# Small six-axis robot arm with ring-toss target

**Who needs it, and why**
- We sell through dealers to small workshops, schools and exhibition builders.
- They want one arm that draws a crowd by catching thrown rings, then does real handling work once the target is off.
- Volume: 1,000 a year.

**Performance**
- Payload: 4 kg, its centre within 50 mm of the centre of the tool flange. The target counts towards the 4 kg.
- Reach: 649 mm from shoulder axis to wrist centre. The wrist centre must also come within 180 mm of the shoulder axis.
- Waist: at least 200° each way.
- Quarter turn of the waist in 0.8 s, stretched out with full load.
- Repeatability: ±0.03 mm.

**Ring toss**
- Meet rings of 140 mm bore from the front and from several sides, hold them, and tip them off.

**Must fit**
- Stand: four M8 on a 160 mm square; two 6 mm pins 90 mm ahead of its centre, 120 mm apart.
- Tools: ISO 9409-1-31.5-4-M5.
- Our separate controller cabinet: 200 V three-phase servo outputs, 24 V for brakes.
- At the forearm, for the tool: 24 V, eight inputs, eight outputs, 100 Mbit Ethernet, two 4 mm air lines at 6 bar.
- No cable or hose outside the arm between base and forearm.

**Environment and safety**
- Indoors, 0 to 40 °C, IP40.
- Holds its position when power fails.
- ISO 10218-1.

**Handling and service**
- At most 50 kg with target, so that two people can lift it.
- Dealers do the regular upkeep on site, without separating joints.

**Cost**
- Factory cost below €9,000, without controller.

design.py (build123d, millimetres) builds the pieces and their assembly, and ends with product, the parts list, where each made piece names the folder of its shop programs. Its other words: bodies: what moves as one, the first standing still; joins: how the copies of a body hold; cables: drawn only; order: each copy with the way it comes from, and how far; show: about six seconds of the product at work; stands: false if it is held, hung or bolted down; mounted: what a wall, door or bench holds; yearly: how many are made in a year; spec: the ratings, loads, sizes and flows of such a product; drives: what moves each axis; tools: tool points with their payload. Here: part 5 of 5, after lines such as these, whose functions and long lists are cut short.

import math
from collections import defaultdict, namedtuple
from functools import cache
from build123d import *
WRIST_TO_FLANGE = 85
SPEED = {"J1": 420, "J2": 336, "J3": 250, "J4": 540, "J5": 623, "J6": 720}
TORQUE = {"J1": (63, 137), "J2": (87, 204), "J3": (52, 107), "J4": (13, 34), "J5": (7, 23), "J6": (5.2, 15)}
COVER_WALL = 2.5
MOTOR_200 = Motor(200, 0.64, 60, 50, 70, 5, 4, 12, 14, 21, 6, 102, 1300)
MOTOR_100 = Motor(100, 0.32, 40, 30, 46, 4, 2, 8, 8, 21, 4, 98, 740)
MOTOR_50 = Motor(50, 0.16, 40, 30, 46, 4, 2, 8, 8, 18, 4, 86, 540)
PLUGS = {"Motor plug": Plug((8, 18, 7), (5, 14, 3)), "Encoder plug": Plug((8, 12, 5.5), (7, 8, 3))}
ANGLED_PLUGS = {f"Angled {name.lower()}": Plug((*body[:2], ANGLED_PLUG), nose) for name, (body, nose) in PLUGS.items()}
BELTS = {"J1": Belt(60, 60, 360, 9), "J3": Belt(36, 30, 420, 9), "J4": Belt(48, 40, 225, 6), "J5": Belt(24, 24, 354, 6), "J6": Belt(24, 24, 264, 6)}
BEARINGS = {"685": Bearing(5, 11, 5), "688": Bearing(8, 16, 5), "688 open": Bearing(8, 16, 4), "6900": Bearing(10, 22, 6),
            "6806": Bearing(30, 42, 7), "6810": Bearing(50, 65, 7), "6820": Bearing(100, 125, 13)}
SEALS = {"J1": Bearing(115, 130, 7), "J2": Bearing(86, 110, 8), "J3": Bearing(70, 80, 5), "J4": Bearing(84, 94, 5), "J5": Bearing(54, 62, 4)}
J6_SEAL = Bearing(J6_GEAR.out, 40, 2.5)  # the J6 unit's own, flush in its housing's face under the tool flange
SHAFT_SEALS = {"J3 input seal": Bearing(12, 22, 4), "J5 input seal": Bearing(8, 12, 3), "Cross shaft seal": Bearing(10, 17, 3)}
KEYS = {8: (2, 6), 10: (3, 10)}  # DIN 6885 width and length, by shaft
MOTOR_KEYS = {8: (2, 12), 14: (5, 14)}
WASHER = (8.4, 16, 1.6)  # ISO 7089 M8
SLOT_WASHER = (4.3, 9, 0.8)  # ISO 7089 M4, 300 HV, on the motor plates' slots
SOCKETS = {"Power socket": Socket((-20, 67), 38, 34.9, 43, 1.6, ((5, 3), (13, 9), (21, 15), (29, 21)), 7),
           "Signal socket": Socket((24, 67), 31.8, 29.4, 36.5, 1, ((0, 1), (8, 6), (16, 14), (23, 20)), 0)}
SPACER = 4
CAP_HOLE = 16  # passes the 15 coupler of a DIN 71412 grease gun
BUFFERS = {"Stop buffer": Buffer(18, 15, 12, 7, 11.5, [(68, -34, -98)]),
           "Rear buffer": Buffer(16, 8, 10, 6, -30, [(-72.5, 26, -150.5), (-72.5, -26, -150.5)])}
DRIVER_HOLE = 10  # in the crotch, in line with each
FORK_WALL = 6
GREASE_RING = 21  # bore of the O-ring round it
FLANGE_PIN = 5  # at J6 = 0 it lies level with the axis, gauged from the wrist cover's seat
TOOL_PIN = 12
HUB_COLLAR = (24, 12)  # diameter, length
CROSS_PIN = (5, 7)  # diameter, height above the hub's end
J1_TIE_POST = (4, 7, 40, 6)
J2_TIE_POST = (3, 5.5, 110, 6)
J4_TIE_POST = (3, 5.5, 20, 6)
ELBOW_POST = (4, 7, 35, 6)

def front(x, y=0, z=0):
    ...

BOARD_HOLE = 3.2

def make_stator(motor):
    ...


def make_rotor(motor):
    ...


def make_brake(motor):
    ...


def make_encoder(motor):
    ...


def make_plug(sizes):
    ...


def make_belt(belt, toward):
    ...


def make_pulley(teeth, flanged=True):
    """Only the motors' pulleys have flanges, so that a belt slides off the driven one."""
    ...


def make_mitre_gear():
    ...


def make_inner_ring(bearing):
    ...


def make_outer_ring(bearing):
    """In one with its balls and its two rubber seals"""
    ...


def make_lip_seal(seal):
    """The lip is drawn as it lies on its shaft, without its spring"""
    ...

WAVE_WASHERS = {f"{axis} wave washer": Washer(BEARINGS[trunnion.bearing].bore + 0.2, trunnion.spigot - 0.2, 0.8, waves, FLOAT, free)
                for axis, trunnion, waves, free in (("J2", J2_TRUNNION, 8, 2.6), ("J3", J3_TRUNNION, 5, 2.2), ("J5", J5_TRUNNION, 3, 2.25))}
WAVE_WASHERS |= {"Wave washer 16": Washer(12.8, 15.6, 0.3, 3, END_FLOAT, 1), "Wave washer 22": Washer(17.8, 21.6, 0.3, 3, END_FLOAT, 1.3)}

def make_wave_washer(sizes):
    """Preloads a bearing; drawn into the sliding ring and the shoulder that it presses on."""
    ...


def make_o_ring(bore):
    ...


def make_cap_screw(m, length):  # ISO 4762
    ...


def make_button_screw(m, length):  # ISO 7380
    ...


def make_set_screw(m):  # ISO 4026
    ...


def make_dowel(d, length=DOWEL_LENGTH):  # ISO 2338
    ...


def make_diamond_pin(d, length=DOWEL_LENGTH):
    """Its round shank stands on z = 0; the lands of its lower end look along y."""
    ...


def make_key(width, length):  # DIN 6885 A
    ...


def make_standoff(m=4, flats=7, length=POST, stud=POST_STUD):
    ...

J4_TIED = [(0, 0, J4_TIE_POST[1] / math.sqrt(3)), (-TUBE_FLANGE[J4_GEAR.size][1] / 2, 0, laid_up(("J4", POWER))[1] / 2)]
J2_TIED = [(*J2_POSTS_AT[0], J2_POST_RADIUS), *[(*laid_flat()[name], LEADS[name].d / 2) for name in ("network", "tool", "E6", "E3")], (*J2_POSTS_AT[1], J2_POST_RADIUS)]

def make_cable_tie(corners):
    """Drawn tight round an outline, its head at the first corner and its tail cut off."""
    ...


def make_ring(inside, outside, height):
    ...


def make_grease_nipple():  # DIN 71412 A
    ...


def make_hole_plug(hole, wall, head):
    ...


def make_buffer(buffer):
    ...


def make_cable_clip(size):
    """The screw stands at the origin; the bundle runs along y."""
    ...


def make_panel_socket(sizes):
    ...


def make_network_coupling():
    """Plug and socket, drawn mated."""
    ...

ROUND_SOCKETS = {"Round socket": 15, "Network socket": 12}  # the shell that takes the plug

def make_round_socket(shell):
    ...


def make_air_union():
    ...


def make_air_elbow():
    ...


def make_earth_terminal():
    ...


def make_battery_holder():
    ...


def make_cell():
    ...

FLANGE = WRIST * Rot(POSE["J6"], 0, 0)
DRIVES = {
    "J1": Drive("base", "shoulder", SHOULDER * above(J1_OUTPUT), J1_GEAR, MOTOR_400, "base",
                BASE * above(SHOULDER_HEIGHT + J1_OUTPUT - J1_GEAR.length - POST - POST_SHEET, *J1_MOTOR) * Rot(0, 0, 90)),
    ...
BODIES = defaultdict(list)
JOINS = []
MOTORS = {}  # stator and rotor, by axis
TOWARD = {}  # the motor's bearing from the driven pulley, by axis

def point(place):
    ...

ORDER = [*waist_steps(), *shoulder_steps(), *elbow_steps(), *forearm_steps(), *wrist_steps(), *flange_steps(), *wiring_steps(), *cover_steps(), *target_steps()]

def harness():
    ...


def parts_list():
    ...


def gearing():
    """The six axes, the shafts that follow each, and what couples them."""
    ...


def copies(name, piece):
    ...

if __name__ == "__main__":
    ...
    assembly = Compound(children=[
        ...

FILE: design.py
        *copies("Rotor 200 W", make_rotor(MOTOR_200)),  # Rotor 200 W
        *copies("Brake 200 W", make_brake(MOTOR_200)),  # Brake 200 W
        *copies("Encoder 200 W", make_encoder(MOTOR_200)),  # Encoder 200 W
        *copies("Stator 100 W", make_stator(MOTOR_100)),  # Stator 100 W
        *copies("Rotor 100 W", make_rotor(MOTOR_100)),  # Rotor 100 W
        *copies("Brake 100 W", make_brake(MOTOR_100)),  # Brake 100 W
        *copies("Encoder 100 W", make_encoder(MOTOR_100)),  # Encoder 100 W
        *copies("Stator 50 W", make_stator(MOTOR_50)),  # Stator 50 W
        *copies("Rotor 50 W", make_rotor(MOTOR_50)),  # Rotor 50 W
        *copies("Brake 50 W", make_brake(MOTOR_50)),  # Brake 50 W
        *copies("Encoder 50 W", make_encoder(MOTOR_50)),  # Encoder 50 W
        *copies("J1 belt", make_belt(BELTS["J1"], TOWARD["J1"])),  # J1 belt
        *copies("J3 belt", make_belt(BELTS["J3"], TOWARD["J3"])),  # J3 belt
        *copies("J4 belt", make_belt(BELTS["J4"], TOWARD["J4"])),  # J4 belt
        *copies("J5 belt", make_belt(BELTS["J5"], TOWARD["J5"])),  # J5 belt
        *copies("J6 belt", make_belt(BELTS["J6"], TOWARD["J6"])),  # J6 belt
        *copies("Pulley 60 teeth", make_pulley(60)),  # Pulley 60 teeth
        *copies("Pulley 40 teeth", make_pulley(40)),  # Pulley 40 teeth
        *copies("Pulley 30 teeth", make_pulley(30)),  # Pulley 30 teeth
        *copies("Pulley 24 teeth", make_pulley(24)),  # Pulley 24 teeth
        *copies("Plain pulley 36 teeth", make_pulley(36, flanged=False)),  # Plain pulley 36 teeth
        *copies("Plain pulley 24 teeth", make_pulley(24, flanged=False)),  # Plain pulley 24 teeth
        *copies("Bearing 685 outer ring", make_outer_ring(BEARINGS["685"])),  # Bearing 685 outer ring
        *copies("Bearing 685 inner ring", make_inner_ring(BEARINGS["685"])),  # Bearing 685 inner ring
        *copies("Bearing 688 outer ring", make_outer_ring(BEARINGS["688"])),  # Bearing 688 outer ring
        *copies("Bearing 688 inner ring", make_inner_ring(BEARINGS["688"])),  # Bearing 688 inner ring
        *copies("Bearing 688 open outer ring", make_outer_ring(BEARINGS["688 open"])),  # Bearing 688 open outer ring
        *copies("Bearing 688 open inner ring", make_inner_ring(BEARINGS["688 open"])),  # Bearing 688 open inner ring
        *copies("Bearing 6900 outer ring", make_outer_ring(BEARINGS["6900"])),  # Bearing 6900 outer ring
        *copies("Bearing 6900 inner ring", make_inner_ring(BEARINGS["6900"])),  # Bearing 6900 inner ring
        *copies("Bearing 6806 outer ring", make_outer_ring(BEARINGS["6806"])),  # Bearing 6806 outer ring
        *copies("Bearing 6806 inner ring", make_inner_ring(BEARINGS["6806"])),  # Bearing 6806 inner ring
        *copies("Bearing 6810 outer ring", make_outer_ring(BEARINGS["6810"])),  # Bearing 6810 outer ring
        *copies("Bearing 6810 inner ring", make_inner_ring(BEARINGS["6810"])),  # Bearing 6810 inner ring
        *copies("Bearing 6820 outer ring", make_outer_ring(BEARINGS["6820"])),  # Bearing 6820 outer ring
        *copies("Bearing 6820 inner ring", make_inner_ring(BEARINGS["6820"])),  # Bearing 6820 inner ring
        *copies("J2 wave washer", make_wave_washer(WAVE_WASHERS["J2 wave washer"])),  # J2 wave washer
        *copies("J3 wave washer", make_wave_washer(WAVE_WASHERS["J3 wave washer"])),  # J3 wave washer
        *copies("J5 wave washer", make_wave_washer(WAVE_WASHERS["J5 wave washer"])),  # J5 wave washer
        *copies("Wave washer 16", make_wave_washer(WAVE_WASHERS["Wave washer 16"])),  # Wave washer 16
        *copies("Wave washer 22", make_wave_washer(WAVE_WASHERS["Wave washer 22"])),  # Wave washer 22
        *copies("J1 seal", make_lip_seal(SEALS["J1"])),  # J1 seal
        *copies("J2 seal", make_lip_seal(SEALS["J2"])),  # J2 seal
        *copies("J3 seal", make_lip_seal(SEALS["J3"])),  # J3 seal
        *copies("J4 seal", make_lip_seal(SEALS["J4"])),  # J4 seal
        *copies("J5 seal", make_lip_seal(SEALS["J5"])),  # J5 seal
        *copies("J6 seal", make_lip_seal(J6_SEAL)),  # J6 seal
        *copies("J3 input seal", make_lip_seal(SHAFT_SEALS["J3 input seal"])),  # J3 input seal
        *copies("J5 input seal", make_lip_seal(SHAFT_SEALS["J5 input seal"])),  # J5 input seal
        *copies("Cross shaft seal", make_lip_seal(SHAFT_SEALS["Cross shaft seal"])),  # Cross shaft seal
        *copies("O-ring 76", make_o_ring(76)),  # O-ring 76
        *copies("O-ring 62", make_o_ring(62)),  # O-ring 62
        *copies("O-ring 46", make_o_ring(46)),  # O-ring 46
        *copies("O-ring 21", make_o_ring(GREASE_RING)),  # O-ring 21
        *copies("Key 2x6", make_key(*KEYS[8])),  # Key 2x6
        *copies("Key 2x12", make_key(*MOTOR_KEYS[8])),  # Key 2x12
        *copies("Key 3x10", make_key(*KEYS[10])),  # Key 3x10
        *copies("Key 5x14", make_key(*MOTOR_KEYS[14])),  # Key 5x14
        *copies("Diamond pin 3x8", make_diamond_pin(3)),  # Diamond pin 3x8
        *copies("Diamond pin 4x8", make_diamond_pin(4)),  # Diamond pin 4x8
        *copies("Diamond pin 5x12", make_diamond_pin(FLANGE_PIN, TOOL_PIN)),  # Diamond pin 5x12
        *copies("Dowel 4x8", make_dowel(4)),  # Dowel 4x8
        *copies("Dowel 5x24", make_dowel(CROSS_PIN[0], HUB_COLLAR[0])),  # Dowel 5x24
        *copies("Washer M8", make_ring(*WASHER)),  # Washer M8
        *copies("Washer M4", make_ring(*SLOT_WASHER)),  # Washer M4
        *copies("Earth washer", make_ring(*SLOT_WASHER)),  # Earth washer
        *copies("Cap screw M3x6", make_cap_screw(3, 6)),  # Cap screw M3x6
        *copies("Cap screw M3x8", make_cap_screw(3, 8)),  # Cap screw M3x8
        *copies("Cap screw M3x10", make_cap_screw(3, 10)),  # Cap screw M3x10
        *copies("Cap screw M3x12", make_cap_screw(3, 12)),  # Cap screw M3x12
        *copies("Cap screw M3x14", make_cap_screw(3, 14)),  # Cap screw M3x14
        *copies("Cap screw M3x16", make_cap_screw(3, 16)),  # Cap screw M3x16
        *copies("Cap screw M4x5", make_cap_screw(4, 5)),  # Cap screw M4x5
        *copies("Cap screw M4x6", make_cap_screw(4, 6)),  # Cap screw M4x6
        *copies("Cap screw M4x8", make_cap_screw(4, 8)),  # Cap screw M4x8
        *copies("Cap screw M4x10", make_cap_screw(4, 10)),  # Cap screw M4x10
        *copies("Cap screw M4x12", make_cap_screw(4, 12)),  # Cap screw M4x12
        *copies("Cap screw M4x16", make_cap_screw(4, 16)),  # Cap screw M4x16
        *copies("Cap screw M4x20", make_cap_screw(4, 20)),  # Cap screw M4x20
        *copies("Cap screw M5x12", make_cap_screw(5, 12)),  # Cap screw M5x12
        *copies("Cap screw M5x16", make_cap_screw(5, 16)),  # Cap screw M5x16
        *copies("Cap screw M5x35", make_cap_screw(5, 35)),  # Cap screw M5x35
        *copies("Cap screw M6x16", make_cap_screw(6, 16)),  # Cap screw M6x16
        *copies("Cap screw M6x20", make_cap_screw(6, 20)),  # Cap screw M6x20
        *copies("Cap screw M8x16", make_cap_screw(8, 16)),  # Cap screw M8x16
        *copies("Cap screw M8x20", make_cap_screw(8, 20)),  # Cap screw M8x20
        *copies("Bright screw M4x6", make_cap_screw(4, 6)),  # Bright screw M4x6
        *copies("Bright screw M4x10", make_cap_screw(4, 10)),  # Bright screw M4x10
        *copies("Button screw M3x6", make_button_screw(3, 6)),  # Button screw M3x6
        *copies("Button screw M3x8", make_button_screw(3, 8)),  # Button screw M3x8
        *copies("Button screw M4x8", make_button_screw(4, 8)),  # Button screw M4x8
        *copies("Button screw M4x10", make_button_screw(4, 10)),  # Button screw M4x10
        *copies("Set screw M3x4", make_set_screw(3)),  # Set screw M3x4
        *copies("Screw plug", make_set_screw(4)),  # Screw plug
        *copies("Mitre gear", make_mitre_gear()),  # Mitre gear
        *copies("Motor plug", make_plug(PLUGS["Motor plug"])),  # Motor plug
        *copies("Encoder plug", make_plug(PLUGS["Encoder plug"])),  # Encoder plug
        *copies("Angled motor plug", make_plug(ANGLED_PLUGS["Angled motor plug"])),  # Angled motor plug
        *copies("Angled encoder plug", make_plug(ANGLED_PLUGS["Angled encoder plug"])),  # Angled encoder plug
        *copies("Network coupling", make_network_coupling()),  # Network coupling
        *copies("Standoff", make_standoff()),  # Standoff
        *copies("J1 tie post", make_standoff(*J1_TIE_POST)),  # J1 tie post
        *copies("J2 tie post", make_standoff(*J2_TIE_POST)),  # J2 tie post
        *copies("Elbow clip post", make_standoff(*ELBOW_POST)),  # Elbow clip post
        *copies("J4 tie post", make_standoff(*J4_TIE_POST)),  # J4 tie post
        *copies("J2 cable tie", make_cable_tie(J2_TIED)),  # J2 cable tie
        *copies("J4 cable tie", make_cable_tie(J4_TIED)),  # J4 cable tie
        *copies("Spacer", make_ring(BOARD_HOLE, 6, SPACER)),  # Spacer
        *copies("Grease nipple", make_grease_nipple()),  # Grease nipple
        *copies("Grease cap", make_hole_plug(CAP_HOLE, COVER_WALL, 2)),  # Grease cap
        *copies("Hole plug", make_hole_plug(DRIVER_HOLE, FORK_WALL, 1)),  # Hole plug
        *copies("Stop buffer", make_buffer(BUFFERS["Stop buffer"])),  # Stop buffer
        *copies("Rear buffer", make_buffer(BUFFERS["Rear buffer"])),  # Rear buffer
        *copies("Cable clip 7", make_cable_clip(7)),  # Cable clip 7
        *copies("Cable clip 11", make_cable_clip(11)),  # Cable clip 11
        *copies("Cable clip 13", make_cable_clip(13)),  # Cable clip 13
        *copies("Cable clip 17", make_cable_clip(17)),  # Cable clip 17
        *copies("Cable clip 21", make_cable_clip(21)),  # Cable clip 21
        *copies("Cable clip 22", make_cable_clip(22)),  # Cable clip 22
        *copies("Round socket", make_round_socket(ROUND_SOCKETS["Round socket"])),  # Round socket
        *copies("Network socket", make_round_socket(ROUND_SOCKETS["Network socket"])),  # Network socket
        *copies("Air union", make_air_union()),  # Air union
        *copies("Air elbow", make_air_elbow()),  # Air elbow
        *copies("Earth terminal", make_earth_terminal()),  # Earth terminal
        *copies("Battery holder", make_battery_holder()),  # Battery holder
        *copies("Backup cell", make_cell()),  # Backup cell
        *copies("Power socket", make_panel_socket(SOCKETS["Power socket"])),  # Power socket
        *copies("Signal socket", make_panel_socket(SOCKETS["Signal socket"])),  # Signal socket
    ])

product = {
    "name": "Six-axis robot arm, 4 kg, with ring-toss target",
    "yearly": 1000,
    "pieces": parts_list(),
    "bodies": dict(BODIES),
    "joins": JOINS,
    **gearing(),
    "drives": [{"joint": axis, "by": MOTORS[axis], "rated": TORQUE[axis][0], "peak": TORQUE[axis][1], "speed": SPEED[axis], "brake": True}
               | ({"with": "J5"} if axis == "J6" else {}) for axis in DRIVES],
    "tools": [{"on": "Tool flange-1", "at": point(FLANGE * front(WRIST_TO_FLANGE)), "payload_kg": 4}],  # the target is 1.2 kg of this
    # Rails, all from the controller's cabinet, which fuses them; its stop button opens the contactor of the first and drops the second:
    #   200 V three-phase and earth, power socket, 18 pins and 6 leading earth pins: one amplifier an axis, orange leads; rated 2.6 A (J1, J2), 1.5 A (J3), 0.9 A (J4 to J6); peaks held to 6.1 A, for under a second
    #   24 V, 2 A, power socket, 12 pins: one brake output and its return an axis, 0.3 A each, in the same orange leads; the brakes close without it
    #   5 V, 1 A, signal socket, 14 pins: green trunk to the battery board, one green lead from there to each encoder, with its serial pair
    #   24 V, 0.5 A, signal socket, 18 pins: grey lead to the tool board and the tool's socket, with eight inputs and eight outputs
    # Three alkaline cells, 4.5 V: red and black leads to a fuse and a diode on the battery board, on to the encoders, which watch their voltage and warn of flat cells.
    # Each core has a contact of its own; 11 are spare in the power socket and 8 in the signal socket.
    # Earth: each motor's own core and its lead's screen land on its frame, and earth the link that it is screwed to. The power socket's seventh leading pin goes by a thin
    # yellow wire to a stud on the bare, zinc-plated panel; another runs from the second stud to the shoulder, which has no motor. The panel has an earth screw outside too.
    # Screens: each encoder lead's runs from its plug to pin 6 of its header, and on by the trunk's to the signal socket's shell and a pin of its own.
    # The thick yellow leads are the tool's network line, coupled under the forearm's top cover. Blue: two air hoses, 7 bar.
    # Leads end in crimp housings on the boards' headers; these are not drawn
    "cables": harness(),
    "order": ORDER,
    "show": [{"move": {"J1": 50, "J2": -25, "J3": -15, "J4": 40, "J5": 35, "J6": 120}, "seconds": 1.4},
             {"move": {"J1": -50, "J2": 10, "J3": -40, "J4": -10, "J5": 20, "J6": -120}, "seconds": 1.7},
             {"move": {"J1": 0, "J2": -15, "J3": -10, "J4": 24, "J5": 125, "J6": 240}, "seconds": 1.7},
             {"move": dict.fromkeys(DRIVES, 0), "seconds": 1.4}],
    "stands": False,  # bolted down, behind a guard
    "mounted": ["Base-1"],
    "spec": {"grams": 42200, "ip": 40, "mates": [["Tool flange-1", "PCD 31.5"]]},
}
